Small lamp and electronics workshops keep asking us for a desktop glue dispensing machine that also turns the part. They run beads round caps and housings by hand now, and the beads wander. I want four axes: three straight ones between needle and work, and one that turns the part about a horizontal line. The operator teaches a path on a hand-held pendant, fixes a part and presses start. Plan on 300 machines a year. Most parts are round, up to 80 mm across, 120 mm long and 1 kg, with the centre of mass up to 30 mm off the axis. Now and then it's flat work on a fixture.

Strokes are 300 x 300 x 100 mm and a full turn each way. Speeds are 600 mm/s sideways and fore-aft, 300 mm/s vertically and 540 degrees/s turning. The table takes 10 kg, the needle side 2 kg. It should come back to a taught point within 0.1 mm. It has to take standard 30 ml barrels (25.4 mm outside, Luer lock), air up to 7 bar through 6 mm tube, and 115 or 230 V through an ordinary C14 appliance inlet. Customers have a bench bay 750 wide and 750 deep with a shelf at 900, loose cables aside. Two people carry it in, so 50 kg at most.

Glue gets spilt, and it must not reach live parts. When someone hits the stop or the power fails, the needle stays up and the glue stops. Customers' technicians swap boards themselves, so a lead in the wrong socket must never let glue run or let the needle drop. We're an aluminium machining shop with no welding and no press tools, and two fitters build every machine by hand.

## Design

**What the axes must push**

I take 5 m/s² sideways and fore-aft, so full speed comes after 0.6² / (2 x 5) = 36 mm. The controller holds the needle slide to 3 m/s², which takes 0.3² / (2 x 3) = 15 mm. At 5 it would need 61 N with a 2 kg tool, rail friction and rotor included, and its motor gives 60. With estimated moving masses:

- Table side: (4.6 + 10) kg x 5 = 73 N.
- Head, sideways: (4.9 + 2) kg x 5 = 35 N.
- Needle slide, upward: (1.3 + 2) kg x (9.81 + 3) = 42 N.
- Turning axis: 1 kg x 9.81 x 0.03 m = 0.29 N m, plus about 0.1 N m to start the part.

**1. The part moves under a fixed bridge**

The table runs fore-aft (Y). The bridge carries the sideways slide (X), and that carries the needle slide (Z). In a moving bridge, the columns, beam, motor and laden head would come to about 16 kg on every job, high above their rails, and both feet would need driving together. The table comes near that only when fully loaded.

The spindle (U) lies along Y on the table. Laid across, the housing, faceplate and a 120 mm part would span about 260 mm on a 154 mm table, out over the pendant or into the drag chain. Along Y they use depth that the stroke needs anyway. The needle reaches from the faceplate to 139 mm ahead of it.

The spindle is 115 mm above the table, which leaves 75 mm under an 80 mm part. The needle works 64 to 164 mm above the table, so the columns are tall: the beam clears the deck by 383 mm.

**2. Belts, because of 600 mm/s**

A 20-tooth pulley of 3 mm pitch moves 60 mm a turn, so full speed is 600 rpm. A screw of 10 mm lead would need 3,600 rpm, too fast for a stepper. A full step is 0.3 mm, so the drivers microstep.

I count on half the holding torque, less about 5% for belt and bearings. At a pulley radius of 9.55 mm, 1.2 N m gives about 60 N, enough for X and Z. Y needs 73 N, so it gets a longer 1.9 N m motor, good for 95 N.

The belt runs in a trough 13 mm from the motor's flange. At 55 N a span it bends the shaft with 2 x 55 x 0.013 = 1.4 N m unloaded, just under the 1.5 N m I allow. But close to the motor nearly all the push adds to the near span: up to (110 + 83) x 0.013 = 2.5 N m on Y, and about 2 on X and Z. Pushed the other way there, Y's near span would go slack (55 N against up to 83), so that belt must be set tighter, which bends the shaft still more. These motors need stronger front bearings or an outer shaft support before release. A jack screw draws the idler fork back to set this tension, and two screws lock it.

**3. Rails behind covers**

X and Z are channels with two 12 mm rails on the back wall and an 85 mm cover in front. The carriage reaches the outside through two slits, on 4 mm necks with 1 mm clear on each side. X and Z share the sections of cover and carriage. On Y, a raised cover sheds spills, and the table straddles it.

Polyurethane buffers end each stroke after 2 mm of overtravel. The laden table at full speed carries 0.5 x 14.6 x 0.6² = 2.6 J, which presses a 450 N/mm buffer in by 3.4 of its 8 mm.

**4. The needle stays up**

A belt doesn't hold by itself. The Z motor has a spring-applied brake of 1 N m, or 105 N at the belt, against 32 N of slide and tool. The stop button cuts the brake's current, the drivers and the air valve. The valve is closed at rest and vents the barrel.

**5. Turning without sag**

On a direct 1.2 N m stepper, a part 30 mm off centre would drag the rotor by about 0.28 degrees, or 0.20 mm at a 40 mm radius. A 2:1 belt cuts that to 0.05 mm and gives 1.1 N m to use. The spindle runs in two 6001 bearings, 32 mm between centres. The belt pulls down with about 110 N, 47.5 mm behind the rear one, which then carries 110 x 79.5 / 32 = 273 N, little against a static rating of about 2,400 N. A wave washer takes out their play.

**6. A tall bridge that two fitters can square**

Each column is a 30 x 105 mm box section. Even if the beam gave no restraint, 35 N would sway the pair by 35 x 463³ / (6 x 69,000 x 175,000) = 0.05 mm, and only during acceleration. In steel the two columns would weigh 8 kg more.

Without welding, the frame is screwed. The fitters square each joint between deck, sides, columns and beam, tighten it, then ream two 4 mm dowel holes in both pieces together.

**7. Glue, air and leads**

- The barrel's cone sits in a cup and a ring steadies its upper part, so a new barrel comes to the same place.
- The air box on the left column holds regulator, gauge, valve and a suck-back needle valve with ejector.
- Motor, brake and switch leads and the air tube reach the head through one drag chain. A second serves the spindle.
- Stop, valve, brake, fan, start, reset, pendant and Z's signal and home switch each have a plug at the control board with its own combination of series and number of ways. None fits another's socket. If they did, reset could start the glue, and Z's leads exchanged with another axis's could drive the needle down.
- At the drivers, coding keys in the plug-in terminals, at one pole for Z and at another for the rest, do the same for Z's signal and motor leads. Spare drivers go out keyed. The price is a fourth series of plug and two kinds of driver to stock.
- Foam behind the deck, a cable gland and a boot on the mains inlet are meant to keep spills from the electrics.

**Making, at 300 a year**

- *Extruded 6063, nine sections:* side frames, front, columns, beam, Y bed, Z body, covers and carriages. They are sawn, then drilled in jigs or milled where rails and blocks sit.
- *Milled 6061:* table, tool plate, holder, most of the rotary housing, saddle and tensioners. Most holes come from one side or from square edges.
- *Laser-cut, and folded where needed:* deck, floor, rear panel, air box, hood, thin covers and chain bracket. No shape needs a press tool.
- *Turned:* spindle, bearing housing, faceplate, sleeves and idler axles.
- *Bought:* motors, rails, belts, pulleys, bearings, chains, air parts, pendant, 24 V 200 W supply and drivers.

**Assembly and service**

1. Join deck, side frames and front; square the sides to the deck and dowel them.
2. Build each axis on the bench, its belt already clamped into a loop.
3. Fit the Y axis, table and rotary unit. The endless rotary belt slips on with its motor raised.
4. Fit the left column, beam and right column; square and dowel them.
5. Hang the Z axis, then fit tool plate, syringe and air box.
6. Slide the floor in from the rear with its electrics, and close the rear panel.

For service the floor slides out again, with the board at the opening. Keys reach the X and Z jack screws through holes in the right column and the Z bottom plate.

**Check against the brief**

- *Strokes:* met, 300 x 300 x 100 mm and 360 degrees each way.
- *Speeds and payloads:* to be tested, once the motors' shafts can bear the belts. With 10 N of rail friction the forces just suffice on paper (83 of 95 N, 45 and 52 of 60 N, 0.4 of 1.1 N m). The rotors' own inertia adds 1 to 2 N, which leaves Z about 6 N with a 2 kg tool on its gentler ramp.
- *Part size:* met for round parts centred on the spindle. The needle rises 49 mm above the spindle's axis, against a radius of 40, and reaches 139 mm along it, leaving 19 mm for what holds a 120 mm part. If an 80 mm part's centre may lie over 9 mm off the axis, which the buyer has yet to say, the head must go higher.
- *Return within 0.1 mm:* to be tested, with a homing between parts. 10 N of rail friction would shift a linear axis by about 0.015 mm at the motor, and the belt's stretch adds to that.
- *Barrel, air and mains:* barrel and mains met, 25.4 mm in a 25.6 mm ring and 2.1 A at 115 V on a 4 A fuse. Regulator and barrel take 7 bar and the fittings 10, but valve and barrel adapter must still be specified for 7.
- *Bench bay:* met so far, without a guard, about 640 wide with the chain at its furthest, 675 deep with pendant plug and table travel, and 800 high with the air tube.
- *Mass:* met so far, without a guard, on an estimate of about 40 kg; to be weighed.
- *300 a year by two fitters:* not shown; at about six machines a week, the hours for one have to be timed on a first build.
- *Needle up and glue off at a stop:* the brake holds 105 N against 32 and the valve shuts, but the needle's drop before the brake closes and the glue's run-on while the barrel vents are still unknown. Both must be worked out from the makers' data, and may call for a quicker brake or a wider vent; dripping of thin glues is to be tested.
- *Wrong sockets:* partly missed. No wrong lead can hold the valve or the brake open, and at the control board and the drivers the reset lead and Z's signal, motor and switch leads fit no sockets but their own. But their far ends still fit elsewhere: exchanged at the dispense and reset buttons, reset would start the glue, and exchanged at two axes' motors or home switches, the needle may be driven down. The start lead's far end fits the dispense and reset buttons too, and either would then start the taught path and bring the needle down. There too the start lead, the reset lead and Z's leads must get ends that fit no others, and two buttons, a motor and a switch to suit have to be found.
- *Spills:* to be tested.

**Weak spots, all accepted but the second**

- There are no encoders, so a lost step shows only at the next homing.
- The raised needle clears the rotary housing by 5 mm, and nothing interlocks Z with Y. The taught path must move the housing away first. A slip in teaching would drive the needle into it, so this one stays open until the controller blocks such moves.
- Flat work needs a fixture at least 64 mm high.
- Close to the faceplate, slim parts need a spacer, or the holder's foot meets faceplate or vane.
- Z has one block on each rail, so their own length resists pitching.
- The table's threads go through, 3 mm above the Y cover, so fixture screws must be short.

**Before release**

At full rear travel the rotary housing overhangs the base by 22 mm, which leaves at most 75 mm to the back of the bay and could crush a hand that reaches behind it. A guard round the moving axes, whose door does all that the stop button does, must keep hands out. Opening it cuts the drivers, so the axes must home after each change of part; slow teaching with the door open, and a place outside for the pendant, have to be worked out.

The model that follows lacks this guard, the new far ends for the start lead, the reset lead and Z's leads, and the stronger bearings or shaft supports for the X, Y and Z motors. All three hold up its release, as does the controller's missing block on moves into the rotary housing. With them in, bay and mass are to be checked again, and each lead tried in every socket within its reach.

design.py (build123d, millimetres) builds the pieces and their assembly, and ends with product, the parts list, where each made piece names the folder of its shop programs. Its other words: bodies: what moves as one, the first standing still; joins: how the copies of a body hold; joints: a tree, each at 0 in the pose drawn; stops: copies that meet at the end of a range; couples: gears, screws, belts and cables; cables: drawn only; order: each copy with the way it comes from, and how far; show: about six seconds of the product at work; slings: cloth or cord fast to two bodies; yearly: how many are made in a year; spec: the ratings, loads, sizes and flows of such a product; drives: what moves each axis; tools: tool points with their payload; tolerances: datums, sizes and fits that matter, by piece. Part 1 of 4:

FILE: design.py
"""Benchtop four-axis glue dispenser: base - Y table - U spindle, and base - bridge - X slide - Z slide - syringe."""
import math
from collections import namedtuple

from build123d import *


# ---------------------------------------------------------------- holes and places
UP, DOWN, LEFT, RIGHT, FORE, AFT = (0, 0, 1), (0, 0, -1), (-1, 0, 0), (1, 0, 0), (0, -1, 0), (0, 1, 0)
ON_BASE = (Align.CENTER, Align.CENTER, Align.MIN)
PITCH = {3: 0.5, 4: 0.7, 5: 0.8, 6: 1, 20: 1.5}  # ISO 261 coarse; M20 is a cable gland's, EN 60423
CLEARANCE = {3: 3.4, 4: 4.5, 5: 5.5, 6: 6.6}  # ISO 273 medium
COUNTERBORE = {3: 6.5, 4: 8, 5: 9.5}  # for ISO 4762 heads
LEAD_IN = 0.3
DOWEL_D, DOWEL_L, DOWEL_TIGHT, DOWEL_SLIP, REAMING = 4, 12, 0.02, 0.03, 0.2  # ISO 2338; two dowels square each joint between the axes
Drilling = namedtuple("Drilling", "at along d depth through screw thread sink ream reamed", defaults=(True, 0, 0, 0, 0, 0))


def place(origin, z=UP, x=None):
    return Plane(origin, x_dir=x, z_dir=z).location


def grid(xs, ys, zs):
    return [(x, y, z) for x in xs for y in ys for z in zs]


def both(half, middle=0):
    return (middle - half, middle + half)


def row(count, pitch, middle=0):
    return [middle + (k - (count - 1) / 2) * pitch for k in range(count)]


def plain(d, spots, depth, along=DOWN):
    return [Drilling(Vector(s), Vector(along), d, depth) for s in spots]


def passing(screw, spots, depth, along=DOWN, sink=0):
    """Clearance holes for screws, counterbored by sink."""
    return [Drilling(Vector(s), Vector(along), CLEARANCE[screw], depth, True, screw, 0, sink) for s in spots]


def tapped(screw, spots, thread, along=DOWN, through=False):
    """Tapped holes; a blind one is drilled two pitches deeper than its thread."""
    depth = thread if through else thread + 2 * PITCH[screw]
    return [Drilling(Vector(s), Vector(along), screw - PITCH[screw], depth, through, screw, thread) for s in spots]


def mating(holes, source, target, thread, through=False, gap=0):
    """The tapped holes that the piece at target needs for the screws that pass the piece at source."""
    exits = [Plane(target.inverse() * source * place(h.at + h.along * (h.depth + gap), h.along)) for h in holes]
    return [tapped(h.screw, [p.origin], thread, p.z_dir, through)[0] for h, p in zip(holes, exits)]


def reamed(size, spots, depth, along, through):
    """Holes for dowels; a blind one is drilled 0.5 deeper than it is reamed."""
    return [Drilling(Vector(s), Vector(along), DOWEL_D - REAMING, depth if through else depth + 0.5, through, ream=size, reamed=depth) for s in spots]


def dowelled(spots, along=DOWN, wall=0):
    """Holes that dowels are pressed into by half their length; they go through the wall, if one is given."""
    return reamed(DOWEL_D - DOWEL_TIGHT, spots, wall or DOWEL_L / 2, along, wall > 0)


def locating(holes, source, target, wall=0):
    """The slip holes that the piece at target needs for the dowels that stand out of the piece at source."""
    mouths = [Plane(target.inverse() * source * place(h.at, -h.along)) for h in holes]
    return [reamed(DOWEL_D + DOWEL_SLIP, [p.origin], wall or DOWEL_L / 2 + 0.5, p.z_dir, wall > 0)[0] for p in mouths]


def seats(holes, *sources):
    """Where the screws of these holes bear."""
    return [s * place(h.at + h.along * h.sink, -h.along) for s in sources for h in holes]


HERE = Location()

# ---------------------------------------------------------------- bought units
MOTOR_SIDE, MOTOR_SQUARE, MOTOR_PILOT, MOTOR_FLANGE = 56.4, 47.14, 38.1, 5  # NEMA 23
MOTOR_L, LONG_MOTOR_L, SHAFT_D, SHAFT_L, FLAT = 56, 76, 8, 21, 0.5
MOTOR_HOLES = passing(4, grid(both(MOTOR_SQUARE / 2), both(MOTOR_SQUARE / 2), [-MOTOR_FLANGE]), MOTOR_FLANGE, UP)
MOTOR_THREADS = tapped(4, [(h.at.X, h.at.Y, 0) for h in MOTOR_HOLES], MOTOR_FLANGE, through=True)  # the U motor's flange is tapped
MOTOR_PLUG, MOTOR_PLUG_IN, MOTOR_PLUG_OUT, MOTOR_PLUG_TIGHT = (12, 6), 3, 4, 0.05
BRAKE_D, BRAKE_L = 56, 29
BRAKE_LEAD = (-BRAKE_D / 2 - 3, 0, -MOTOR_L - BRAKE_L / 2)
BELT_PITCH, BELT_W, BELT_BACK, BELT_LAND, BELT_TOOTH = 3, 15, 0.8, 0.38, 1.1  # HTD 3M
SMALL_TEETH, LARGE_TEETH, HUB_L, RIM, FACE_W = 20, 40, 7.5, 1.2, 16.6
WHEEL_L = FACE_W + 2 * RIM
PULLEY_R = SMALL_TEETH * BELT_PITCH / math.tau
RAIL_W, RAIL_H, RAIL_PITCH, RAIL_SINK = 12, 8, 25, 4.5  # miniature profile rail, size 12
BLOCK_L, BLOCK_W, BLOCK_H, BLOCK_SQUARE, BLOCK_THREAD = 45.4, 27, 13, 20, 3.5
IDLER_BEARING, SPINDLE_BEARING = (5, 13, 4), (12, 28, 8)  # 695 and 6001
SENSOR_H, SENSOR_MOUTH, SENSOR_TAIL, SENSOR_EAR, SENSOR_PLUG = 13.4, 16, 8, 3, 14  # T-shaped slotted optical switch
SENSOR_SLOT, SENSOR_BEAM = 9, 2  # from its mouth
SENSOR_HOLES = passing(3, grid([0], both(9.5), [SENSOR_EAR]), SENSOR_EAR)
BUFFER_D, BUFFER_H, BUFFER_STUD = 15, 8, 10  # 450 N/mm: the laden table at full speed, 2.6 J, sinks in 3.4, and hard parts are 5 apart
WASHER, TOOTHED_WASHER, WAVE_WASHER, WAVE_H, TAG_T = (4.3, 9, 0.8), (4.3, 8, 0.5), (23, 27.6, 0.3), 1.4, 0.8  # ISO 7089, DIN 6798: bore, outside, thickness
LEAD_GROMMET, TUBE_GROMMET = (16, 21), (14, 18)  # hole, flange
GLAND_D, GLAND_L, GLAND_LEADS = 20, 24, {5: 3, 3: -3.5}  # the leads' diameters and places
CHAIN_PITCH, CHAIN_W, CHAIN_H, CHAIN_LINKS, CHAIN_END_T = 22, 34, 21, 29, 4
Chain = namedtuple("Chain", "radius upper")
X_CHAIN, Y_CHAIN = Chain(65, 98), Chain(50, 211)


def chain_pins(chain):
    """x, z of a drag chain's pins from its fixed end on; the origin is the centre of its bend."""
    def point(s):  # s along the centre line from the moving end
        turn = min(max((s - chain.upper) / chain.radius, 0), math.pi)
        return chain.radius * math.sin(turn) - abs(s - chain.upper - turn * chain.radius), chain.radius * math.cos(turn)

    s, pins = 0, [point(0)]
    for _ in range(CHAIN_LINKS):
        for _ in range(6):
            s += CHAIN_PITCH - math.dist(point(s), pins[-1])
        pins.append(point(s))
    return pins[::-1]


def chain_links(chain):
    pins = chain_pins(chain)
    return [Pos(a[0], 0, a[1]) * Rot(0, -math.degrees(math.atan2(b[1] - a[1], b[0] - a[0])), 0) for a, b in zip(pins, pins[1:])]


CHAIN_FOOT_HOLES = passing(3, grid([7], both(9), [CHAIN_END_T - CHAIN_H / 2]), CHAIN_END_T)
CHAIN_HEAD_HOLES = tapped(3, grid([13], both(5), [-CHAIN_H / 2]), CHAIN_END_T, UP, True)


# ---------------------------------------------------------------- main sizes
BASE_W, BASE_D, BASE_TOP, FOOT_H = 485, 610, 140, 20
DECK_TOP, DECK_T, DECK_W, DECK_FRONT = 132, 10, 435, 52
FLOOR_T, REAR_T, SHEET_T, BEND_R = 1.5, 2, 1.5, 1.5
SILL_T, SILL_W = 8, 28
FLOOR_Z, REAR_Y = FOOT_H + SILL_T, BASE_D - REAR_T
FLOOR_TOP = FLOOR_Z + FLOOR_T
COLUMN_W, COLUMN_D, COLUMN_FRONT = 30, 105, 467
BEAM_Z, HEAD_X = 568, 5

# ---------------------------------------------------------------- linear stages
# A stage's x runs from mid-travel toward its motor, y across, z from the motor's flange toward the cover.
CHANNEL_W, CHANNEL_H, CHANNEL_WALL, BED_T = 105, 46, 4, 9
COVER_W, COVER_Z, COVER_T = 85, 47.5, 2.5
RAIL_Y, SEAT_Z, SEAT_W, SEAT_OVER = 30, 8, 14, 14  # the rails lie against the seats' outer shoulders
SEAT_Y = RAIL_Y + (RAIL_W - SEAT_W) / 2
SOLE_Z, SOLE_T, TUNNEL_Z, TUNNEL_YS, SHOULDER_H = SEAT_Z + BLOCK_H, 14, 29, (-13.5, 16), 3  # carriage
BRIDGE_Z, SHOULDER_Y = SOLE_Z + SOLE_T, BLOCK_W / 2 - RAIL_Y  # one rail's blocks lie against a milled shoulder
NECK_Y, NECK_T, LUG_Y, LUG_OUT, LUG_TOP, LUG_T = 43.5, 4, 51, 58, 56, 9
# The belt runs in a trough, close to the motor's bearing: at 55 N a span it bends the shaft with 1.4 N m, of the 1.5 that a NEMA 23 bears.
BELT_Z, TROUGH_W, TROUGH_Z = 13, 27, 4.5
WHEEL_Z = BELT_Z - WHEEL_L / 2
OVERTRAVEL = 2  # from each end of the stroke to its buffer
MOTOR_BORE = MOTOR_PILOT + 0.1
BEAM_BACK = COLUMN_FRONT + COVER_Z
Stage = namedtuple("Stage", "at travel pose carriage blocks rail motor idler start end")
X = Stage(place((0, BEAM_BACK, BEAM_Z), FORE, LEFT), 300, -HEAD_X, 100, both(25), 410, 211, -209, -BASE_W / 2, BASE_W / 2)
Y = Stage(place((0, 316, DECK_TOP), UP, AFT), 300, 1, 100, both(25), 410, 211, -209, -244, 268)
Z = Stage(place((HEAD_X, BEAM_BACK - LUG_TOP, 607), FORE, UP), 100, 47, 60, (0,), 160, 119, -112, -146, 165)
STAGES = {"x": X, "y": Y, "z": Z}

# The tensioner is a fork that holds both ends of the idler's axle. It slides in a window of the bed; a jack screw draws it back, and two screws lock its ears.
FORK_BACK, FORK_NOSE, FORK_W, FORK_ZS, THROAT = -19, 6.5, 24, (0.5, 27), 12.5
EAR_END, EAR_T, TENSIONER_W, TENSIONER_Y, TENSION_TRAVEL = -1, 7, 46, 18, 5
FORK_WINDOW, FORK_PLAY, WINDOW_R = (-27, 15), 0.2, 5.5
LOCK_SCREWS = passing(4, grid([(FORK_BACK + EAR_END) / 2], both(TENSIONER_Y), [BED_T + EAR_T]), EAR_T)
JACK_T, JACK_H = 8, 10
JACK_AT = Pos(FORK_BACK - (TENSION_TRAVEL + JACK_T) / 2, 0, BED_T)
JACK_SCREW = passing(4, [(-JACK_T / 2, 0, JACK_H / 2)], JACK_T, RIGHT)
JACK_BAR_SCREWS = passing(3, grid([0], both(TENSIONER_Y), [JACK_H]), JACK_H)
JACK_THREAD = mating(JACK_SCREW, JACK_AT, HERE, -THROAT - FORK_BACK, True, TENSION_TRAVEL / 2)
JACK_Z, JACK_KEY_D = BED_T + JACK_H / 2, 8
AXLE_D, AXLE_HEAD, AXLE_TIGHT, IDLER_SHIM = 4.99, 7, 0.025, (5, 7, 0.5)
THROAT_ZS = both(WHEEL_L / 2 + IDLER_SHIM[2], BELT_Z)
IDLER_SLEEVE = (5.1, AXLE_HEAD, WHEEL_L - 2 * IDLER_BEARING[2])  # between the inner rings: bore, outside, length
# Each end of the belt lies in eight grooves of the clamp. A plate screwed onto the clamp's land squeezes the belt's back from 1.18 to 1.
JAW_GROOVES, JAW_W, JAW_GAP, JAW_GROOVE, JAW_GROOVE_R, JAW_RELIEF, JAW_PLATE_T = 17, 12, 1, 1.25, 1, 2.5, 2
JAW_L, JAW_TOP, JAW_LAND = JAW_GROOVES * BELT_PITCH, TUNNEL_Z - BELT_Z, BELT_W / 2 + JAW_RELIEF
JAW_AT = place((0, PULLEY_R - BELT_LAND + JAW_GAP - JAW_W, BELT_Z), AFT, LEFT)
JAW_PLATE_AT = JAW_AT * Pos(0, 0, JAW_W)
JAW_PLATE_SCREWS = passing(3, grid(row(3, 19), [(JAW_LAND + JAW_TOP - 1) / 2], [JAW_PLATE_T]), JAW_PLATE_T)
JAW_SCREWS = passing(3, grid(both(9.5), [3], [BRIDGE_Z]), BRIDGE_Z - TUNNEL_Z, sink=1.7)
JAW_HOLES = mating(JAW_SCREWS, HERE, JAW_AT, 7) + mating(JAW_PLATE_SCREWS, JAW_PLATE_AT, JAW_AT, 7)
PAD_L, PAD_W, PAD_T, LEAD_D, SWITCH_GAP = 12, 28, 3, 7, 10  # under the home switch, its lead's way, and its distance from the carriage at home
END_STOP_L, END_STOP_W, END_STOP_H, END_STOP_WALL, END_STOP_FOOT, BUFFER_Z = 31, 12, 25, 11, 10, 19
END_STOP_SCREWS = passing(4, grid(both(5, 21), [0], [END_STOP_FOOT]), END_STOP_FOOT)
END_STOP_HOLES = END_STOP_SCREWS + tapped(4, [(0, 0, BUFFER_Z)], END_STOP_WALL, RIGHT, True)
Flange = namedtuple("Flange", "side height wing", defaults=(0,))
Folded = namedtuple("Folded", "length width t r flanges")
VANE = Folded(12, 16, 1, 1, [Flange(LEFT, SWITCH_GAP + SENSOR_BEAM)])
VANE_HOLES = passing(3, grid([1.5], both(4), [VANE.t]), VANE.t)


def slide_at(s):
    return s.at * Pos(s.pose, 0, 0)


def motor_at(s):
    return Pos(s.motor, 0, 0) * Rot(0, 0, -90)


def pad_at(s):
    return Pos((s.travel + s.carriage) / 2 + SWITCH_GAP + SENSOR_MOUTH, RAIL_Y, BED_T)


def vane_at(s):
    return place((s.carriage / 2, RAIL_Y, SOLE_Z + 2), RIGHT, UP)


def end_stops_at(s):
    return [Pos(x, -RAIL_Y, BED_T) * Rot(0, 0, 180 * (x < 0)) for x in both((s.travel + s.carriage) / 2 + OVERTRAVEL + BUFFER_H)]


def rail_holes(s, ys=both(RAIL_Y), top=SEAT_Z + RAIL_H):
    return passing(3, grid(row((s.rail - 10) // RAIL_PITCH + 1, RAIL_PITCH), ys, [top]), RAIL_H, sink=RAIL_SINK)


def block_holes(s):
    xs, ys = ([v for middle in middles for v in both(BLOCK_SQUARE / 2, middle)] for middles in (s.blocks, both(RAIL_Y)))
    return passing(3, grid(xs, ys, [BRIDGE_Z]), SOLE_T, sink=SOLE_T / 2)


def lead_hole(s):
    """Beyond the home switch's plug; the X switch's plug points into the left column instead."""
    return [] if s is X else plain(LEAD_D, [(pad_at(s).position.X + SENSOR_TAIL + SENSOR_PLUG + 11, RAIL_Y + 4, BED_T)], BED_T)


def bed_holes(s):
    """What every stage's body has: threads for rails, motor, tensioner, home switch and end stops, and a way for the switch's lead."""
    return (mating(rail_holes(s), HERE, HERE, SEAT_Z, True) + lead_hole(s)
            + tapped(4, grid(both(MOTOR_SQUARE / 2, s.motor), both(MOTOR_SQUARE / 2), [BED_T]), BED_T, through=True)
            + mating(LOCK_SCREWS, Pos(s.idler, 0, 0), HERE, BED_T, True) + mating(JACK_BAR_SCREWS, Pos(s.idler, 0, 0) * JACK_AT, HERE, BED_T, True)
            + mating(SENSOR_HOLES, pad_at(s), HERE, BED_T, True)
            + [h for at in end_stops_at(s) for h in mating(END_STOP_SCREWS, at, HERE, BED_T, True)])


def carriage_holes(s):
    return block_holes(s) + JAW_SCREWS + mating(VANE_HOLES, vane_at(s), HERE, 6.5)


# ---------------------------------------------------------------- Z head and syringe
Z_END_T, PORT_Y, PORT_Z, COVER_SCREW_Y = 8, 46.5, 5.5, 16.5
Z_MOUNT_HOLES = passing(5, grid(both(LUG_Y, BEAM_Z - Z.at.position.Z), both(42.5), [BED_T]), BED_T, sink=4.5)
X_CARRIAGE_DOWELS = dowelled([(way * 18, way * LUG_Y, LUG_TOP) for way in (-1, 1)], wall=LUG_T)
Z_TOP_AT, Z_BOTTOM_AT = place((Z.end, 0, 0), RIGHT, AFT), place((Z.start, 0, 0), LEFT, FORE)
Z_END_SCREWS = passing(4, grid(both(PORT_Y), [PORT_Z], [Z_END_T]), Z_END_T, sink=4.2)
Z_COVER_HOLES = passing(4, grid([Z.start - Z_END_T / 2, Z.end + Z_END_T / 2], both(COVER_SCREW_Y), [COVER_T]), COVER_T)
Z_TOP_HOLES = Z_END_SCREWS + tapped(4, grid(both(COVER_SCREW_Y), [COVER_Z], [Z_END_T / 2]), 8, FORE)
Z_BOTTOM_HOLES = Z_TOP_HOLES + plain(JACK_KEY_D, [(0, JACK_Z, Z_END_T)], Z_END_T)  # a key reaches the jack screw
TOOL_W, TOOL_H, TOOL_T, TOOL_PITCH, TOOL_EDGE = 118, 218, 10, 38, 15
TOOL_AT = slide_at(Z) * Pos(TOOL_EDGE - TOOL_PITCH / 2 - TOOL_H / 2, 0, LUG_TOP) * Rot(0, 0, -90)
TOOL_ROWS = passing(5, [(x, TOOL_H / 2 - TOOL_EDGE - k * TOOL_PITCH, TOOL_T) for k in range(4) for x in both(LUG_Y)], TOOL_T, sink=5.5)
TOOL_DOWEL_UP = 9  # above each row of screws
Z_CARRIAGE_DOWELS = dowelled(grid([TOOL_DOWEL_UP - TOOL_PITCH / 2], both(LUG_Y), [LUG_TOP]), wall=LUG_T)
BARREL_D, BARREL_BORE, BARREL_L, BARREL_CONE, LUER_D, LUER_L = 25.4, 22.6, 118.5, 10, 10, 9  # 30 ml barrel with a Luer lock
SPACER_W, SPACER_H, SPACER_T, BAR_T, BAR_UP, BAR_DOWN, BAR_KNEE, BARREL_OUT = 36, 18, 16, 8, 23, 80, 24, 14
RING_W, RING_T, RING_BORE, CUP_W, CUP_T, CUP_BORE = 38, 11, 25.6, 18, 12, 10.2
CUP_MOUTH = 14  # a countersink leads the Luer collar in, and the barrel's cone seats at its foot
SPACER_AT = TOOL_AT * Pos(0, 12 - TOOL_H / 2, TOOL_T)
BAR_AT = SPACER_AT * Pos(0, 0, SPACER_T)
RING_AT = BAR_AT * place((0, BAR_UP - RING_T, BAR_T + BARREL_OUT), AFT, RIGHT)
CUP_AT = BAR_AT * place((0, -BAR_DOWN, BAR_T + BARREL_OUT), AFT, RIGHT)
BARREL_AT = CUP_AT * Pos(0, 0, CUP_T - (CUP_MOUTH - CUP_BORE) / 2 - LUER_L - BARREL_CONE * (CUP_BORE - LUER_D) / (BARREL_D - LUER_D))
NEEDLE_L, NEEDLE_HUB, NEEDLE_BORE, ADAPTER_H, PISTON_Z = 13, 6, 0.8, 32, 78
BAR_SCREWS = passing(4, grid(both(10), [0], [BAR_T]), BAR_T, sink=2)
RING_SCREWS = passing(3, grid(both(13.5), [BAR_UP - RING_T / 2], [0]), BAR_T, UP)
CUP_SCREWS = passing(3, grid(both(4.5), [CUP_T / 2 - BAR_DOWN], [0]), BAR_T, UP)
BAR_HOLES = BAR_SCREWS + RING_SCREWS + CUP_SCREWS
SPACER_HOLES = passing(4, [(h.at.X, 0, SPACER_T) for h in BAR_SCREWS], SPACER_T)
RING_HOLES = mating(RING_SCREWS, BAR_AT, RING_AT, 5) + tapped(4, [(0, -RING_W / 2, RING_T / 2)], 7, AFT, True)
CUP_HOLES = mating(CUP_SCREWS, BAR_AT, CUP_AT, 5) + tapped(3, [(0, -CUP_W / 2, CUP_T / 2)], 4.5, AFT, True)
TOOL_HOLES = (TOOL_ROWS + mating(SPACER_HOLES, SPACER_AT, TOOL_AT, TOOL_T, True)
              + [h for k in range(4) for h in locating(Z_CARRIAGE_DOWELS, slide_at(Z), TOOL_AT * Pos(0, k * TOOL_PITCH, 0))])
X_CARRIAGE_HOLES = carriage_holes(X) + mating(Z_MOUNT_HOLES, Z.at, slide_at(X), LUG_T, True) + X_CARRIAGE_DOWELS
Z_CARRIAGE_HOLES = carriage_holes(Z) + tapped(5, grid(both(TOOL_PITCH / 2), both(LUG_Y), [LUG_TOP]), LUG_T, through=True) + Z_CARRIAGE_DOWELS
BEAM_TOP = BEAM_Z + CHANNEL_W / 2
X_CHAIN_AT = Pos(134, BEAM_BACK - BED_T / 2, BEAM_TOP + CHAIN_H / 2 + X_CHAIN.radius)
X_LINKS = [X_CHAIN_AT * link for link in chain_links(X_CHAIN)]
HOOD_D, HOOD_H, HOOD_LAP = MOTOR_L + BRAKE_L + 5, 103, 21
HOOD = Folded(CHANNEL_W + 2 * SHEET_T, HOOD_H, SHEET_T, BEND_R, [Flange(FORE, HOOD_D - 0.5, 1.2), Flange(AFT, HOOD_D - 0.5, 1.2), Flange(LEFT, HOOD_D + HOOD_LAP, 1.2), Flange(RIGHT, HOOD_D + HOOD_LAP, 1.2)])
HOOD_AT = place((HEAD_X, Z.at.position.Y + HOOD_D, BEAM_TOP + CHAIN_H + 2 * X_CHAIN.radius + SHEET_T - HOOD_H / 2), FORE, RIGHT)
HOOD_SCREWS = [h for way in (-1, 1) for h in passing(3, grid([way * HOOD.length / 2], both(38), [HOOD_D + 15]), SHEET_T, (-way, 0, 0))]
HOOD_CHAIN_SCREWS = passing(3, [(HOOD_AT.inverse() * X_LINKS[-1] * Pos(h.at - (0, 0, SHEET_T))).position for h in CHAIN_HEAD_HOLES], SHEET_T, FORE)
HOOD_TUBE_HOLE = plain(TUBE_GROMMET[0], [(-40, HOOD_H / 2, HOOD_D - 22)], SHEET_T, FORE)
HOOD_HOLES = HOOD_SCREWS + HOOD_CHAIN_SCREWS + HOOD_TUBE_HOLE
HOOD_NOTCH = (Vector(HOOD.length / 2, HOOD_H / 2, HOOD_AT.position.Y - X_CHAIN_AT.position.Y), 2 * (CHAIN_H + 3), CHAIN_W + 3)  # the chain's way in: middle, height, width
Z_BODY_HOLES = (bed_holes(Z) + Z_MOUNT_HOLES + locating(X_CARRIAGE_DOWELS, slide_at(X), Z.at, BED_T) + mating(HOOD_SCREWS, HOOD_AT, Z.at, CHANNEL_WALL, True)
                + mating(Z_END_SCREWS, Z_TOP_AT, HERE, 10) + mating(Z_END_SCREWS, Z_BOTTOM_AT, HERE, 10))

# ---------------------------------------------------------------- table and rotary unit
Y_W, Y_H, Y_END_T, Y_SKIRT, Y_PORT, Y_COVER_PORT = 127, 40, 5, 19.5, (48.5, 15), (59.5, 34)
Y_ENDS_AT = [place((Y.start, 0, 0), LEFT, FORE), place((Y.end, 0, 0), RIGHT, AFT)]
Y_END_SCREWS = passing(4, grid(both(Y_PORT[0]), [Y_PORT[1]], [Y_END_T]), Y_END_T)
Y_COVER_SCREWS = passing(3, grid(both(Y_COVER_PORT[0]), [Y_COVER_PORT[1]], [Y_END_T]), Y_END_T)
Y_COVER_HOLES = [h for at in Y_ENDS_AT for h in mating(Y_COVER_SCREWS, at, HERE, 7)]
SADDLE_W, SADDLE_T, CHEEK_L, CHEEK_H, CHEEK_T = 132, 8, 196, 33, 10
TABLE_W, TABLE_L, TABLE_T, TABLE_Z, TABLE_GRID = 154, 214, 10, 43, 20
TABLE_AT = slide_at(Y) * Pos(0, 0, TABLE_Z) * Rot(0, 0, -90)
CHEEKS_AT = [slide_at(Y) * place((0, way * SADDLE_W / 2, TABLE_Z - CHEEK_H / 2), (0, way, 0), (-way, 0, 0)) for way in (-1, 1)]
CHEEK_SCREWS = passing(4, grid(row(3, 42), [SOLE_Z + SADDLE_T / 2 - TABLE_Z + CHEEK_H / 2], [CHEEK_T]), CHEEK_T, sink=4.2)
TABLE_SCREWS = passing(4, grid(both((SADDLE_W + CHEEK_T) / 2), row(4, 62), [TABLE_T]), TABLE_T, sink=4.2)
SADDLE_DOWELS = [h for way in (-1, 1) for h in dowelled(grid(both(32), [way * SADDLE_W / 2], [SOLE_Z + SADDLE_T / 2]), (0, -way, 0))]
TABLE_DOWELS = dowelled(grid([(SADDLE_W + CHEEK_T) / 2], both(78), [0]), UP)
CHEEK_HOLES = (CHEEK_SCREWS + mating(TABLE_SCREWS[4:], TABLE_AT, CHEEKS_AT[0], 8)
               + locating(SADDLE_DOWELS[:2], slide_at(Y), CHEEKS_AT[0]) + locating(TABLE_DOWELS, TABLE_AT, CHEEKS_AT[0]))
SADDLE_HOLES = carriage_holes(Y) + SADDLE_DOWELS + [h for at in CHEEKS_AT for h in mating(CHEEK_SCREWS, at, slide_at(Y), 8)]
U_W, U_H, U_D, U_FRONT_T, U_REAR_T, U_SHELF_T, U_COVER_T, U_HEIGHT = 82, 159, 110, 10, 8, 12, 2, 115
U_SHELF_L = U_D - U_FRONT_T - U_REAR_T
U_AT = TABLE_AT * Pos(0, 56, TABLE_T)  # the middle of the housing's lower front edge
U_FRONT_AT, U_REAR_AT = U_AT * place((0, U_FRONT_T, U_H / 2), FORE, RIGHT), U_AT * place((0, U_D - U_REAR_T, U_H / 2), AFT, LEFT)
U_FOOT_AT, U_TOP_AT = (U_AT * Pos(0, U_FRONT_T + U_SHELF_L / 2, z) for z in (0, U_H - U_SHELF_T))
U_SIDES_AT = [U_AT * place((way * U_W / 2, U_D / 2, U_H / 2), (way, 0, 0), (0, way, 0)) for way in (-1, 1)]
SPINDLE_AT = U_AT * place((0, 0, U_HEIGHT), AFT, UP)  # z runs aft from the housing's face
U_CORNERS = both(35), both((U_H - U_SHELF_T) / 2)
U_FRONT_SCREWS = passing(4, grid(*U_CORNERS, [U_FRONT_T]), U_FRONT_T, sink=4.2)
U_REAR_SCREWS = passing(4, grid(*U_CORNERS, [U_REAR_T]), U_REAR_T, sink=2.2)
U_SIDE_SCREWS = passing(3, grid(both(28), U_CORNERS[1], [U_COVER_T]), U_COVER_T)
SPIGOT_D, SPIGOT_L, REGISTER_DEPTH, U_FRONT_BORE = 38, 3, 3.3, 22
WAVE_SEAT = SPIGOT_L + WAVE_H  # a wave washer on the front outer ring preloads both bearings against the housing's lip
CARTRIDGE_D, CARTRIDGE_W, CARTRIDGE_FLANGE, CARTRIDGE_L, CARTRIDGE_LIP, BEARING_SPAN = 78, 60, 8, 43, 24, 24
BEARING_Z = U_FRONT_T - SPIGOT_L
STACK_L = 2 * SPINDLE_BEARING[2] + BEARING_SPAN
CARTRIDGE_AT = SPINDLE_AT * Pos(0, 0, BEARING_Z)
CARTRIDGE_SCREWS = passing(4, grid(both(24), both(24), [SPIGOT_L + CARTRIDGE_FLANGE]), CARTRIDGE_FLANGE)
U_SWITCH_AT = U_AT * place((0, 0, U_HEIGHT - 45), FORE, DOWN)
U_NOTCH, U_NOTCH_Z = 10, 38  # in the front plate's right edge, where the switch's lead goes in
U_FRONT_HOLES = U_FRONT_SCREWS + mating(CARTRIDGE_SCREWS, CARTRIDGE_AT, U_FRONT_AT, U_FRONT_T, True) + mating(SENSOR_HOLES, U_SWITCH_AT, U_FRONT_AT, U_FRONT_T, True)
INNER_SLEEVE, NUT_SLEEVE = (12.1, 16, BEARING_SPAN), (12.1, 16, 5)  # bore, outside, length
COLLAR_D, COLLAR_Z, NOSE_D, NOSE_L, TAIL_D, SPINDLE_END, SLIP = 16, -7.5, 12, 13, 10, 99, 0.02
NUT_Z = BEARING_Z + STACK_L + NUT_SLEEVE[2]
RELIEF_Z, RELIEF_L, RELIEF_D, TAIL_Z = NUT_Z - 4, 2, 10.4, NUT_Z + 8
FACEPLATE_D, FACEPLATE_T, FACEPLATE_HUB, FACEPLATE_L, FACEPLATE_SET = 50, 8, 32, 21, 6
FACEPLATE_AT = SPINDLE_AT * Pos(0, 0, COLLAR_Z) * Rot(180, 0, 0)
FLAG_T, FLAG_R, FLAG_W, FLAG_BORE, FLAG_TURN = 2, 36, 10, 16.5, 180
FLAG_AT = SPINDLE_AT * Pos(0, 0, COLLAR_Z) * Rot(0, 0, FLAG_TURN)
FLAG_HOLES = passing(3, grid([0], both(12), [FLAG_T]), FLAG_T)
CENTRE_SCREW = passing(4, [(0, 0, FACEPLATE_L)], FACEPLATE_L - NOSE_L, sink=4)
NOSE_HOLE = mating(CENTRE_SCREW, FACEPLATE_AT, SPINDLE_AT, 10)
FACEPLATE_HOLES = (tapped(4, [Vector(21, 0, FACEPLATE_L).rotate(Axis.Z, 90 * k - 20) for k in range(4)], FACEPLATE_T, through=True)
                   + mating(FLAG_HOLES, FLAG_AT, FACEPLATE_AT, 6.5) + tapped(4, [(FACEPLATE_HUB / 2, 0, FACEPLATE_SET)], 11, LEFT, True))
U_CENTRES, MOUNT_W, MOUNT_H, MOUNT_T, MOUNT_Y, MOUNT_BORE, MOUNT_TROUGH = 69.85, 62, 70, 8, 77.5, 38.5, 35  # a belt of 77 teeth
MOUNT_LIFT, MOUNT_DROP = 6, 1.5  # the motor's travel in its slots; raised by 5, the belt slips over the small pulley's flange
SPINDLE_PULLEY_Z = MOUNT_Y + WHEEL_Z - HUB_L
MOUNT_AT = U_AT * place((0, MOUNT_Y, U_SHELF_T + MOUNT_H / 2), AFT, LEFT)
MOUNT_AXIS = U_HEIGHT - U_CENTRES - U_SHELF_T - MOUNT_H / 2
U_MOTOR_AT = MOUNT_AT * Pos(0, MOUNT_AXIS, 0) * Rot(0, 0, 180)
SPINDLE_FLATS = [(NOSE_D / 2 - FLAT, COLLAR_Z - FACEPLATE_SET), (TAIL_D / 2 - FLAT, SPINDLE_PULLEY_Z + HUB_L / 2)]  # for set screws: height, place
FLAT_L = 6
MOUNT_SCREWS = passing(4, grid(both(13), [MOUNT_Y + MOUNT_T / 2 - U_FRONT_T - U_SHELF_L / 2], [0]), U_SHELF_T, UP, 6.5)
MOUNT_HOLES = mating(MOUNT_SCREWS, U_FOOT_AT, MOUNT_AT, 8)
U_FOOT_SCREWS = passing(4, grid(both(34), (-22, -11), [U_SHELF_T]), U_SHELF_T, sink=6.5)
U_TOP_HOLES, U_FOOT_EDGE_HOLES = (
    [h for screws, at, thread in ((U_FRONT_SCREWS, U_FRONT_AT, 8), (U_REAR_SCREWS, U_REAR_AT, 8), (U_SIDE_SCREWS, U_SIDES_AT[0], 6), (U_SIDE_SCREWS, U_SIDES_AT[1], 6))
     for h in mating(screws[level::2], at, shelf, thread)] for level, shelf in ((1, U_TOP_AT), (0, U_FOOT_AT)))
U_DOWELS = dowelled([(-26, 72, TABLE_T), (26, 100, TABLE_T)], wall=TABLE_T)
U_FOOT_HOLES = U_FOOT_EDGE_HOLES + U_FOOT_SCREWS + MOUNT_SCREWS + locating(U_DOWELS, TABLE_AT, U_FOOT_AT, U_SHELF_T)
TABLE_HOLES = (TABLE_SCREWS + mating(U_FOOT_SCREWS, U_FOOT_AT, TABLE_AT, TABLE_T, True) + U_DOWELS + TABLE_DOWELS
               + tapped(4, grid(row(7, TABLE_GRID), row(7, TABLE_GRID, -22), [TABLE_T]), TABLE_T, through=True)
               + passing(4, grid(both(30), [-68], [TABLE_T]), TABLE_T, sink=4.2) + plain(6, [(0, -95, TABLE_T)], TABLE_T))
Y_CHAIN_AT = Pos(120, 245, DECK_TOP + CHAIN_H / 2 + Y_CHAIN.radius) * Rot(0, 0, -90)
Y_LINKS = [Y_CHAIN_AT * link for link in chain_links(Y_CHAIN)]
ARM = Folded(93, 38, 3, 3, [Flange(LEFT, 36)])
ARM_AT = place((U_W / 2 + U_COVER_T + ARM.length / 2, 447, DECK_TOP + CHAIN_H + 2 * Y_CHAIN.radius + ARM.t), DOWN, RIGHT)
ARM_SCREWS = passing(3, grid([ARM.t - ARM.length / 2], [0], (15, 29)), ARM.t, LEFT)
ARM_CHAIN_SCREWS = passing(3, [(ARM_AT.inverse() * Y_LINKS[-1] * Pos(h.at - (0, 0, ARM.t))).position for h in CHAIN_HEAD_HOLES], ARM.t, UP)
ARM_SLOT = 70  # along the bracket, to set the chain's end
CLINCH = {3: (4.2, 6.3, 1.5), 4: (5.4, 7.9, 2)}  # self-clinching nuts: shank, body, height
ARM_NUT_HOLES = plain(CLINCH[3][0], [(U_SIDES_AT[1].inverse() * ARM_AT * Pos(h.at + h.along * (ARM.t + U_COVER_T))).position for h in ARM_SCREWS], U_COVER_T, UP)
U_LEAD_HOLE = plain(LEAD_GROMMET[0], [(35.5, -56.25, 0)], U_COVER_T, UP)

# ---------------------------------------------------------------- bridge and air box
COLUMN_H, COLUMN_END, COLUMN_IN, COLUMN_OUT, CAP_T = BEAM_TOP - FOOT_H, 6, 5, 4.5, 2
COLUMNS_AT = {hand: Pos(hand * (BASE_W + COLUMN_W) / 2, COLUMN_FRONT + COLUMN_D / 2, FOOT_H) for hand in (-1, 1)}
CAPS_AT = {hand: at * Pos(0, 0, COLUMN_H) * Rot(0, 0, 90 - 90 * hand) for hand, at in COLUMNS_AT.items()}
CAP_HOLES = passing(4, grid([9], both(42), [CAP_T]), CAP_T)
BRIDGE_L = BASE_W + 2 * COLUMN_W
X_COVER_AT, BACK_COVER_AT = X.at * Pos(0, 0, COVER_Z), place((0, COLUMN_FRONT + COLUMN_D, BEAM_Z), AFT, LEFT)
X_COVER_HOLES = passing(4, grid(both(BRIDGE_L / 2 - 6), both(COVER_SCREW_Y), [COVER_T]), COVER_T)
BACK_COVER_HOLES = passing(4, grid(both(BRIDGE_L / 2 - 6), both(26), [SHEET_T]), SHEET_T)
BEAM_REAR, BEAM_PORT_Z, BOLT_LEVELS, KEY_HOLE = COLUMN_D - COVER_Z, -33, (45, 105), 11.5
WAY_D, UPPER_WAY_D, WAY_Y, WAY_Z, UPPER_WAYS = 24, 18, 529, 75, both(38, BEAM_Z)  # cable way from the base up the left column
VALVE_WAY_D, PLUG_WAY_D, REAMER_WAY_D, BUSH_ROOM = 10, 14, 5, 3
AIR_BOX = Folded(115, 210, SHEET_T, BEND_R, [Flange(FORE, 82, 1.2), Flange(AFT, 82, 1.2), Flange(LEFT, 82, 1.2), Flange(RIGHT, 82, 1.2)])
AIR_W, AIR_ROW = AIR_BOX.flanges[0].height, 39
AIR_AT = place((-BRIDGE_L / 2 - AIR_W, 507.5, 519), RIGHT, AFT)  # the box slips over its cover, which is screwed to the column
AIR_LID = Folded(AIR_BOX.length - 2 * SHEET_T - 0.6, AIR_BOX.width - 2 * SHEET_T, SHEET_T, BEND_R, [Flange(FORE, 16), Flange(AFT, 16)])
AIR_LID_AT = AIR_AT * Pos(0, 0, AIR_W) * Rot(0, 180, 0)
AIR_SCREWS = passing(4, grid((-30, 18), (-85, 70), [SHEET_T]), SHEET_T)
LID_SCREWS = [h for way in (-1, 1) for h in passing(3, grid(both(42), [way * AIR_BOX.width / 2], [AIR_W - 10]), SHEET_T, (0, -way, 0))]
LID_NUT_HOLES = [plain(CLINCH[3][0], [h.at], SHEET_T, h.along)[0] for h in mating(LID_SCREWS, AIR_AT, AIR_LID_AT, SHEET_T)]
GAUGE_HOLE, THROTTLE_HOLE, REGULATOR_HOLE = (plain(d, [(-AIR_BOX.length / 2, y, AIR_ROW)], SHEET_T, RIGHT) for d, y in ((41, 51), (12.5, -1), (30.5, -55)))
OUTLET_HOLE = plain(12.5, [(-30, AIR_BOX.width / 2, 25)], SHEET_T, FORE)
AIR_INLET_HOLE = plain(12.5, [(AIR_BOX.length / 2, -67, 49)], SHEET_T, LEFT)
VALVE_T = 18
VALVE_AT = AIR_AT * place((AIR_BOX.length / 2 - SHEET_T, 10, AIR_ROW), LEFT, AFT)
VALVE_HOLES = passing(3, grid(both(17.5), [9], [VALVE_T]), VALVE_T)
VALVE_SCREWS = passing(3, [(AIR_AT.inverse() * VALVE_AT * Pos(h.at.X, h.at.Y, -SHEET_T)).position for h in VALVE_HOLES], SHEET_T, LEFT)
VALVE_LEAD_HOLE = plain(VALVE_WAY_D + BUSH_ROOM, [(-12, 74, SHEET_T)], SHEET_T)
COLUMN_WAYS = [h for d, zs in ((WAY_D, [WAY_Z]), (UPPER_WAY_D, UPPER_WAYS))
               for h in plain(d, grid([COLUMN_W / 2], [WAY_Y - COLUMNS_AT[-1].position.Y], [z - FOOT_H for z in zs]), COLUMN_IN, LEFT)]
COLUMN_WAYS += plain(VALVE_WAY_D, [(COLUMNS_AT[-1].inverse() * AIR_LID_AT * Pos(VALVE_LEAD_HOLE[0].at - (0, 0, SHEET_T))).position], COLUMN_OUT, RIGHT)
COLUMN_WAYS += plain(PLUG_WAY_D, [(COLUMNS_AT[-1].inverse() * X.at * Pos(X.end, RAIL_Y, BED_T + PAD_T + SENSOR_H / 2)).position], COLUMN_IN, LEFT)
BEAM_DOWEL_Y = {-1: 17.5, 1: 23.5}  # the left pair lies inside the motor's screws, the right pair outside the jack bar's
BEAM_DOWELS = {hand: dowelled(grid([-hand * BASE_W / 2], both(BEAM_DOWEL_Y[hand]), [BED_T / 2]), (hand, 0, 0)) for hand in (-1, 1)}
FRONT_D, BOLT_PAD = 66, 10
SIDES_AT = {hand: Pos(hand * BASE_W / 2, FRONT_D, 0) for hand in (-1, 1)}
SIDE_DOWELS = {hand: dowelled([(0, y, z) for y, z in zip(both(40, at.position.Y - FRONT_D), BOLT_LEVELS)], (-hand, 0, 0), BOLT_PAD) for hand, at in COLUMNS_AT.items()}
AIR_HOLES = LID_SCREWS + GAUGE_HOLE + THROTTLE_HOLE + REGULATOR_HOLE + OUTLET_HOLE + AIR_INLET_HOLE + VALVE_SCREWS
LID_HOLES = LID_NUT_HOLES + AIR_SCREWS + VALVE_LEAD_HOLE


def column_bolts(hand):
    """Through the inner wall: M6 into the side frame, and M5 into the beam."""
    x, middle = [hand * (COLUMN_IN - COLUMN_W / 2)], COLUMNS_AT[hand].position.Y
    return (passing(6, grid(x, both(28), [z - FOOT_H for z in BOLT_LEVELS]), COLUMN_IN, (-hand, 0, 0)),
            passing(5, grid(x, [BEAM_BACK - z - middle for z in (PORT_Z - 1, BEAM_PORT_Z)], both(PORT_Y - 2, BEAM_Z - FOOT_H)), COLUMN_IN, (-hand, 0, 0)))


def column_holes(hand):
    at, bolts = COLUMNS_AT[hand], [h for kind in column_bolts(hand) for h in kind]
    covers = mating(X_COVER_HOLES, X_COVER_AT, at, 8) + mating(BACK_COVER_HOLES, BACK_COVER_AT, at, 8)
    pins = locating(BEAM_DOWELS[hand], X.at, at, COLUMN_IN)
    access = [plain(d, [(hand * COLUMN_W / 2, h.at.Y, h.at.Z)], COLUMN_OUT, (-hand, 0, 0))[0] for d, inner in ((KEY_HOLE, bolts), (REAMER_WAY_D, pins)) for h in inner]
    holes = (access + bolts + pins + locating(SIDE_DOWELS[hand], SIDES_AT[hand], at, COLUMN_IN)
             + [h for h in covers if abs(h.at.X) < COLUMN_W] + mating(CAP_HOLES, CAPS_AT[hand], at, 8))
    if hand < 0:
        return holes + COLUMN_WAYS + mating(AIR_SCREWS, AIR_LID_AT, at, COLUMN_OUT, True)
    return holes + plain(JACK_KEY_D, [(at.inverse() * X.at * Pos(X.start - COLUMN_W, 0, JACK_Z)).position], COLUMN_W, LEFT)  # a key reaches the jack screw


BEAM_WAY = plain(22, [(223, -CHANNEL_W / 2, -14)], CHANNEL_WALL, AFT)  # up to the drag chain
BEAM_HOLES = (bed_holes(X) + BEAM_WAY + BEAM_DOWELS[-1] + BEAM_DOWELS[1] + mating(CHAIN_FOOT_HOLES, X_LINKS[0], X.at, CHANNEL_WALL, True)
              + [h for hand, at in COLUMNS_AT.items() for h in mating(column_bolts(hand)[1], at, X.at, 13)])

# ---------------------------------------------------------------- base
FRONT_WALL, CHIN_Y, CHIN_Z, NOSE_Z, BROW_Y, FRONT_END_T = 3, 13, 73, 95, 48, 2
FRONT_L = BASE_W - 2 * FRONT_END_T
SLOPE = math.degrees(math.atan2(BASE_TOP - NOSE_Z, BROW_Y))
PANEL = Plane(Pos(0, 0, NOSE_Z) * Rot(SLOPE, 0, 0))
BUTTON_XS, STOP_X, PANEL_ROW = (30, 83.5, 190.5), 137, 34
BUTTON_HOLES = plain(19.25, [PANEL.from_local_coords((x, PANEL_ROW)) for x in BUTTON_XS], FRONT_WALL, -PANEL.z_dir)
STOP_HOLE = plain(22.25, [PANEL.from_local_coords((STOP_X, PANEL_ROW))], FRONT_WALL, -PANEL.z_dir)
ROCKER_AT, ROCKER_CUT = place((151, CHIN_Y, 44), FORE, RIGHT), (30.2, 22.2)
SOCKET_AT = place((-151, CHIN_Y, 44), FORE, RIGHT)
SOCKET_CUT, SOCKET_REAR, SOCKET_TAPER, JACK_PITCH = (30.5, 12.3), (27.5, 10.7), 10, 33.3  # D-sub of 15 poles, IEC 60807-3: cut-out for front mounting, and rear shell
CUT_R = 1.6
SOCKET_HOLES, SOCKET_PANEL_HOLES = (plain(3.1, grid(both(JACK_PITCH / 2), [0], [z]), depth) for z, depth in ((1, 1), (0, FRONT_WALL)))
FRONT_PORTS = [(7, 80), (19.5, 27), (54, 136.2)]  # y, z of the end plates' screws
FRONT_ENDS_AT = [place((x, 0, 0), RIGHT, AFT) for x in (-BASE_W / 2, FRONT_L / 2)]
FRONT_END_SCREWS = [h for way in (-1, 1) for h in passing(3, [(way * BASE_W / 2, y, z) for y, z in FRONT_PORTS], FRONT_END_T, (-way, 0, 0))]
DECK_UNDER, LEDGE_T, LEDGE_X, RIM_W, SIDE_L = DECK_TOP - DECK_T, 6.5, 34, 12.5, REAR_Y - FRONT_D
SIDE_WAY = plain(WAY_D + BUSH_ROOM, [(5, WAY_Y - FRONT_D, WAY_Z)], 5, LEFT)
SEAL_T, SEAL_GAP = 3, 2  # a foam strip behind the deck keeps spills out of the base
DECK_L = REAR_Y - SEAL_GAP - DECK_FRONT
DECK_AT = Pos(0, DECK_FRONT + DECK_L / 2, DECK_UNDER)
FRONT_DECK_SCREWS = passing(4, grid((-180, -90, 57, 164), [59], [DECK_UNDER - LEDGE_T]), LEDGE_T, UP)
FRONT_EARTH_SCREW = passing(4, [(105, 59, DECK_UNDER - LEDGE_T)], LEDGE_T, UP)  # earths the front panel and the deck
SIDE_DECK_SCREWS = {hand: passing(4, grid([-hand * LEDGE_X], row(5, 120, SIDE_L / 2), [DECK_UNDER - LEDGE_T]), LEDGE_T, UP) for hand in (-1, 1)}
Y_ON_DECK = Y.at.position.Y - DECK_AT.position.Y
BED_SCREWS = passing(5, grid(both(Y_PORT[0]), row(4, 110, Y_ON_DECK), [0]), DECK_T, UP)
DECK_WINDOW = (70, 72, 5, 0, Y_ON_DECK + Y.motor - 2)  # for the motor, under the Y bed: width, length, radius, x, y
DECK_LEAD_WAY = plain(LEAD_D + BUSH_ROOM, [(DECK_AT.inverse() * Y.at * Pos(lead_hole(Y)[0].at - (0, 0, BED_T))).position], DECK_T)
GLAND_HOLE = tapped(GLAND_D, [(Y_CHAIN_AT.position.X, 556 - DECK_AT.position.Y, 0)], DECK_T, UP, True)
DECK_THREAD = 6.6
DECK_DOWELS = {hand: dowelled(grid([hand * (BASE_W / 2 - LEDGE_X)], both(210), [0]), UP) for hand in (-1, 1)}
BED_DOWELS = dowelled(grid(both(195), [-Y_PORT[0]], [0]), UP)
DECK_HOLES = (BED_SCREWS + mating(FRONT_DECK_SCREWS + FRONT_EARTH_SCREW, HERE, DECK_AT, DECK_THREAD) + mating(CHAIN_FOOT_HOLES, Y_LINKS[0], DECK_AT, DECK_T, True)
              + [h for hand, at in SIDES_AT.items() for h in mating(SIDE_DECK_SCREWS[hand], at, DECK_AT, DECK_THREAD) + DECK_DOWELS[hand]]
              + locating(BED_DOWELS, Y.at, DECK_AT, DECK_T) + DECK_LEAD_WAY + GLAND_HOLE)
Y_BED_HOLES = bed_holes(Y) + BED_DOWELS + mating(BED_SCREWS, DECK_AT, Y.at, 12) + [h for at in Y_ENDS_AT for h in mating(Y_END_SCREWS, at, HERE, 9)]

# The floor carries the electrics, and slides out rearward on the sills; its middle stays free to pass under the Y motor.
# The board lies at the opening, where a hand reaches its fuse and the frame's plugs; the motor, mains and earth leads are long enough to follow
FLOOR_FRONT, SILL_X = 24.5, 222
FLOOR = Folded(462, REAR_Y - FLOOR_FRONT, FLOOR_T, BEND_R, [Flange(AFT, 18)])
FLOOR_AT = Pos(0, FLOOR_FRONT + FLOOR.width / 2, FLOOR_Z)

def under(holes, *sources):
    """The points of the floor's underside below these holes."""
    return [(at.position.X, at.position.Y - FLOOR_AT.position.Y, 0) for at in seats(holes, *sources)]


FOOT_SEAT = 8.5
FOOT_HOLES = passing(6, grid(both(SILL_X), (95, 580), [FOOT_H - FOOT_SEAT]), FOOT_SEAT, UP)
SUPPLY_AT, SUPPLY_SIZE = Pos(168, 445, FLOOR_TOP) * Rot(0, 0, -90), (215, 115, 30)
SUPPLY_HOLES = tapped(4, grid(both(75), both(25), [0]), 4, UP, True)  # a screw may enter by 4 at most
SUPPLY_SCREWS = passing(4, under(SUPPLY_HOLES, SUPPLY_AT), FLOOR_T, UP)
DRIVERS_AT = {axis: Pos(x, y, FLOOR_TOP) * Rot(0, 0, 180) for axis, x, y in (("x", -130, 195), ("y", 95, 245), ("z", -130, 320), ("u", 95, 120))}
DRIVER_HOLES = passing(4, grid(both(56), [0], [3]), 3)
DRIVER_NUT_HOLES = plain(CLINCH[4][0], under(DRIVER_HOLES, *DRIVERS_AT.values()), FLOOR_T, UP)
BOARD_L, BOARD_W, BOARD_T, STANDOFF_D, STANDOFF_H = 190, 120, 1.6, 4.2, 10
BOARD_AT = Pos(-132, 512, FLOOR_Z + STANDOFF_H) * Rot(0, 0, 180)
BOARD_HOLES = plain(3.2, grid(row(3, 90), both(55), [BOARD_T]), BOARD_T)
STANDOFF_HOLES = plain(STANDOFF_D, under(BOARD_HOLES, BOARD_AT), FLOOR_T, UP)
PLUGS = {"supply": (80, 48), "x power": (16, 48), "z power": (29, 48), "u power": (42, 48), "y power": (55, 48),
         "x pulse": (-72, 50), "z pulse": (-54, 50), "u pulse": (-36, 50), "y pulse": (-18, 50),
         "x home": (-74, -51), "z home": (-57, -51), "y home": (-40, -51), "u home": (-23, -51),
         "dispense": (12, -51), "reset": (27, -51), "start": (44, -51), "stop": (62, -51), "brake": (57, -39),
         "pendant": (-85, 30), "valve": (85, -38), "fan": (80, -51)}  # the middles of the board's sockets
EMPTY_WAYS = {"start": 1, "stop": 2, "valve": 1, "brake": 2, "pendant": 1}  # after the wired ones, so that unlike leads have unlike plugs
EARTH_HOLES = plain(4, [(x, y - FLOOR_AT.position.Y, 0) for x, y in ((165, 580), (90, 580), (200, 305), (200, 275))], FLOOR_T, UP)  # a stud each: inlet, rear panel, supply, front
CLIP_YS, CLIP_TAB, CLIP_T = (160, 310, 500), 8, 1.5  # clips under the ledges: mains wires on the right, the front panel's leads on the left
CLIPS_AT = {hand: [place((hand * (BASE_W / 2 - LEDGE_X), y, DECK_UNDER - LEDGE_T), DOWN, LEFT) for y in CLIP_YS] for hand in (-1, 1)}
CLIP_SCREW = passing(4, [(0, CLIP_TAB, CLIP_T)], CLIP_T)
REAR_AT = place((0, REAR_Y, 0), AFT, LEFT)
REAR_SCREWS = passing(4, grid(both(BASE_W / 2 - 6), (FOOT_H + 4.5, DECK_TOP), [REAR_T]), REAR_T)
FLOOR_SCREWS = passing(4, grid(row(3, 200), [FLOOR_Z + 10], [REAR_T]), REAR_T)
FLOOR_NUT_HOLES = [plain(CLINCH[4][0], [h.at], FLOOR_T, h.along)[0] for h in mating(FLOOR_SCREWS, REAR_AT, FLOOR_AT, FLOOR_T)]
FLOOR_HOLES = FLOOR_NUT_HOLES + SUPPLY_SCREWS + DRIVER_NUT_HOLES + STANDOFF_HOLES + EARTH_HOLES
INLET_SPOT, INLET_CUT, FAN_SPOT, FAN_SIDE, FAN_T, FAN_SQUARE = (-175, 88), (27.5, 32), (110, 80), 60, 25, 50  # IEC 60320 C14
BOOT_L, BOOT_MOUTH = 52, (27, 31.5)  # it stretches over the inlet's body
REAR_EARTH_HOLE = plain(4, [(-70, 75, REAR_T)], REAR_T)
REAR_EARTH_AT = REAR_AT * place(REAR_EARTH_HOLE[0].at, DOWN, RIGHT)
FAN_SCREWS = passing(4, grid(both(FAN_SQUARE / 2, FAN_SPOT[0]), both(FAN_SQUARE / 2, FAN_SPOT[1]), [REAR_T]), REAR_T)
FRONT_HOLES = (FRONT_DECK_SCREWS + FRONT_EARTH_SCREW + mating(FRONT_END_SCREWS, HERE, HERE, 9.5)
               + plain(SOCKET_HOLES[0].d, [at.position for at in seats(SOCKET_PANEL_HOLES, SOCKET_AT)], FRONT_WALL, AFT))
PENDANT_AT, PENDANT_T, PENDANT_PLUG_Z = Pos(-152, 99, DECK_TOP) * Rot(0, 0, 3), 32, 20
KEY_XS, KEY_YS = row(4, 15.5), row(8, 14.5, 84)


def side_holes(hand):
    at = SIDES_AT[hand]
    near = mating(FOOT_HOLES, HERE, at, SILL_T, True) + mating(REAR_SCREWS, REAR_AT, at, 8) + [h for clip in CLIPS_AT[hand] for h in mating(CLIP_SCREW, clip, at, LEDGE_T, True)]
    way = SIDE_WAY if hand < 0 else []
    return (SIDE_DECK_SCREWS[hand] + [h for h in near if abs(h.at.X) < 50] + mating(column_bolts(hand)[0], COLUMNS_AT[hand], at, BOLT_PAD, True)
            + SIDE_DOWELS[hand] + locating(DECK_DOWELS[hand], DECK_AT, at, LEDGE_T) + way)


# ---------------------------------------------------------------- features that many pieces share
def drill(holes):
    """Cuts the holes into the part that is being built; threads stand at their major diameter."""
    cutters = []
    for h in holes:
        mouth = Plane(h.at, z_dir=h.along)
        cutters.append(Solid.make_cylinder(h.d / 2, h.depth, mouth))
        if h.thread:
            cutters[-1] = Solid.make_cylinder(h.screw / 2, h.thread, mouth)
        if h.ream:
            cutters[-1] = Solid.make_cylinder(h.ream / 2, h.reamed, mouth)
            cutters.append(Solid.make_cone(h.ream / 2 + LEAD_IN, h.ream / 2, LEAD_IN, mouth))
        if not h.through:
            sized = h.thread + h.reamed
            cutters.append(Solid.make_cylinder(h.d / 2, h.depth - sized, mouth.offset(sized)))
            cutters.append(Solid.make_cone(h.d / 2, 0, 0.3 * h.d, mouth.offset(h.depth)))
        if h.sink:
            cutters.append(Solid.make_cylinder(COUNTERBORE[h.screw] / 2, h.sink, mouth))
    add(cutters, mode=Mode.SUBTRACT)


def disc(d, z0, z1, x=0, y=0, mode=Mode.ADD):
    with Locations((x, y, min(z0, z1))):
        Cylinder(d / 2, abs(z1 - z0), align=ON_BASE, mode=mode)


def block(length, width, z0, z1, x=0, y=0, mode=Mode.ADD):
    with Locations((x, y, min(z0, z1))):
        Box(length, width, abs(z1 - z0), align=ON_BASE, mode=mode)


def prism(sketch, z0, z1, mode=Mode.ADD):
    extrude(Pos(0, 0, z0) * sketch, amount=z1 - z0, dir=UP, mode=mode)


def length_of(section, start, end):
    """A profile along x, from its section in y and z."""
    extrude(Plane.YZ.offset(start) * section, amount=end - start, dir=RIGHT)


def outline(corners):
    """A polygon; a corner's third number is its radius."""
    with BuildSketch() as sketch:
        with BuildLine():
            Polyline([c[:2] for c in corners], close=True)
        make_face()
        for corner in corners:
            if len(corner) == 3:
                fillet(sketch.vertices().sort_by_distance((*corner[:2], 0))[0], corner[2])
    return sketch.sketch


def symmetric(half):
    return half + [(-c[0], *c[1:]) for c in reversed(half)]


def oblong(length, width, radius=0, x=0, y=0):
    with BuildSketch() as sketch:
        with Locations((x, y)):
            RectangleRounded(length, width, radius) if radius else Rectangle(length, width)
    return sketch.sketch


def vents(count, length, x=0, y=0):
    with BuildSketch() as sketch:
        with Locations((x, y)), GridLocations(10, 0, count, 1):
            SlotOverall(length, 4, rotation=90)
    return sketch.sketch


def hexagon(across):
    with BuildSketch() as sketch:
        RegularPolygon(across / 2, 6, major_radius=False)
    return sketch.sketch


def turned(profile, mode=Mode.ADD):
    """Revolves (diameter, z) about z."""
    revolve(Plane.XZ * outline([(d / 2, *rest) for d, *rest in profile]), Axis.Z, mode=mode)


def plate(sketch, thickness, holes):
    with BuildPart() as part:
        prism(sketch, 0, thickness)
        drill(holes)
    return part.part


def flat_base(sheet):
    """x0, x1, y0, y1 of the face that stays flat between the bends."""
    bent = [f.side for f in sheet.flanges]
    return [way * (size / 2 - (sheet.r + sheet.t) * (side in bent))
            for way, size, side in ((-1, sheet.length, LEFT), (1, sheet.length, RIGHT), (-1, sheet.width, FORE), (1, sheet.width, AFT))]
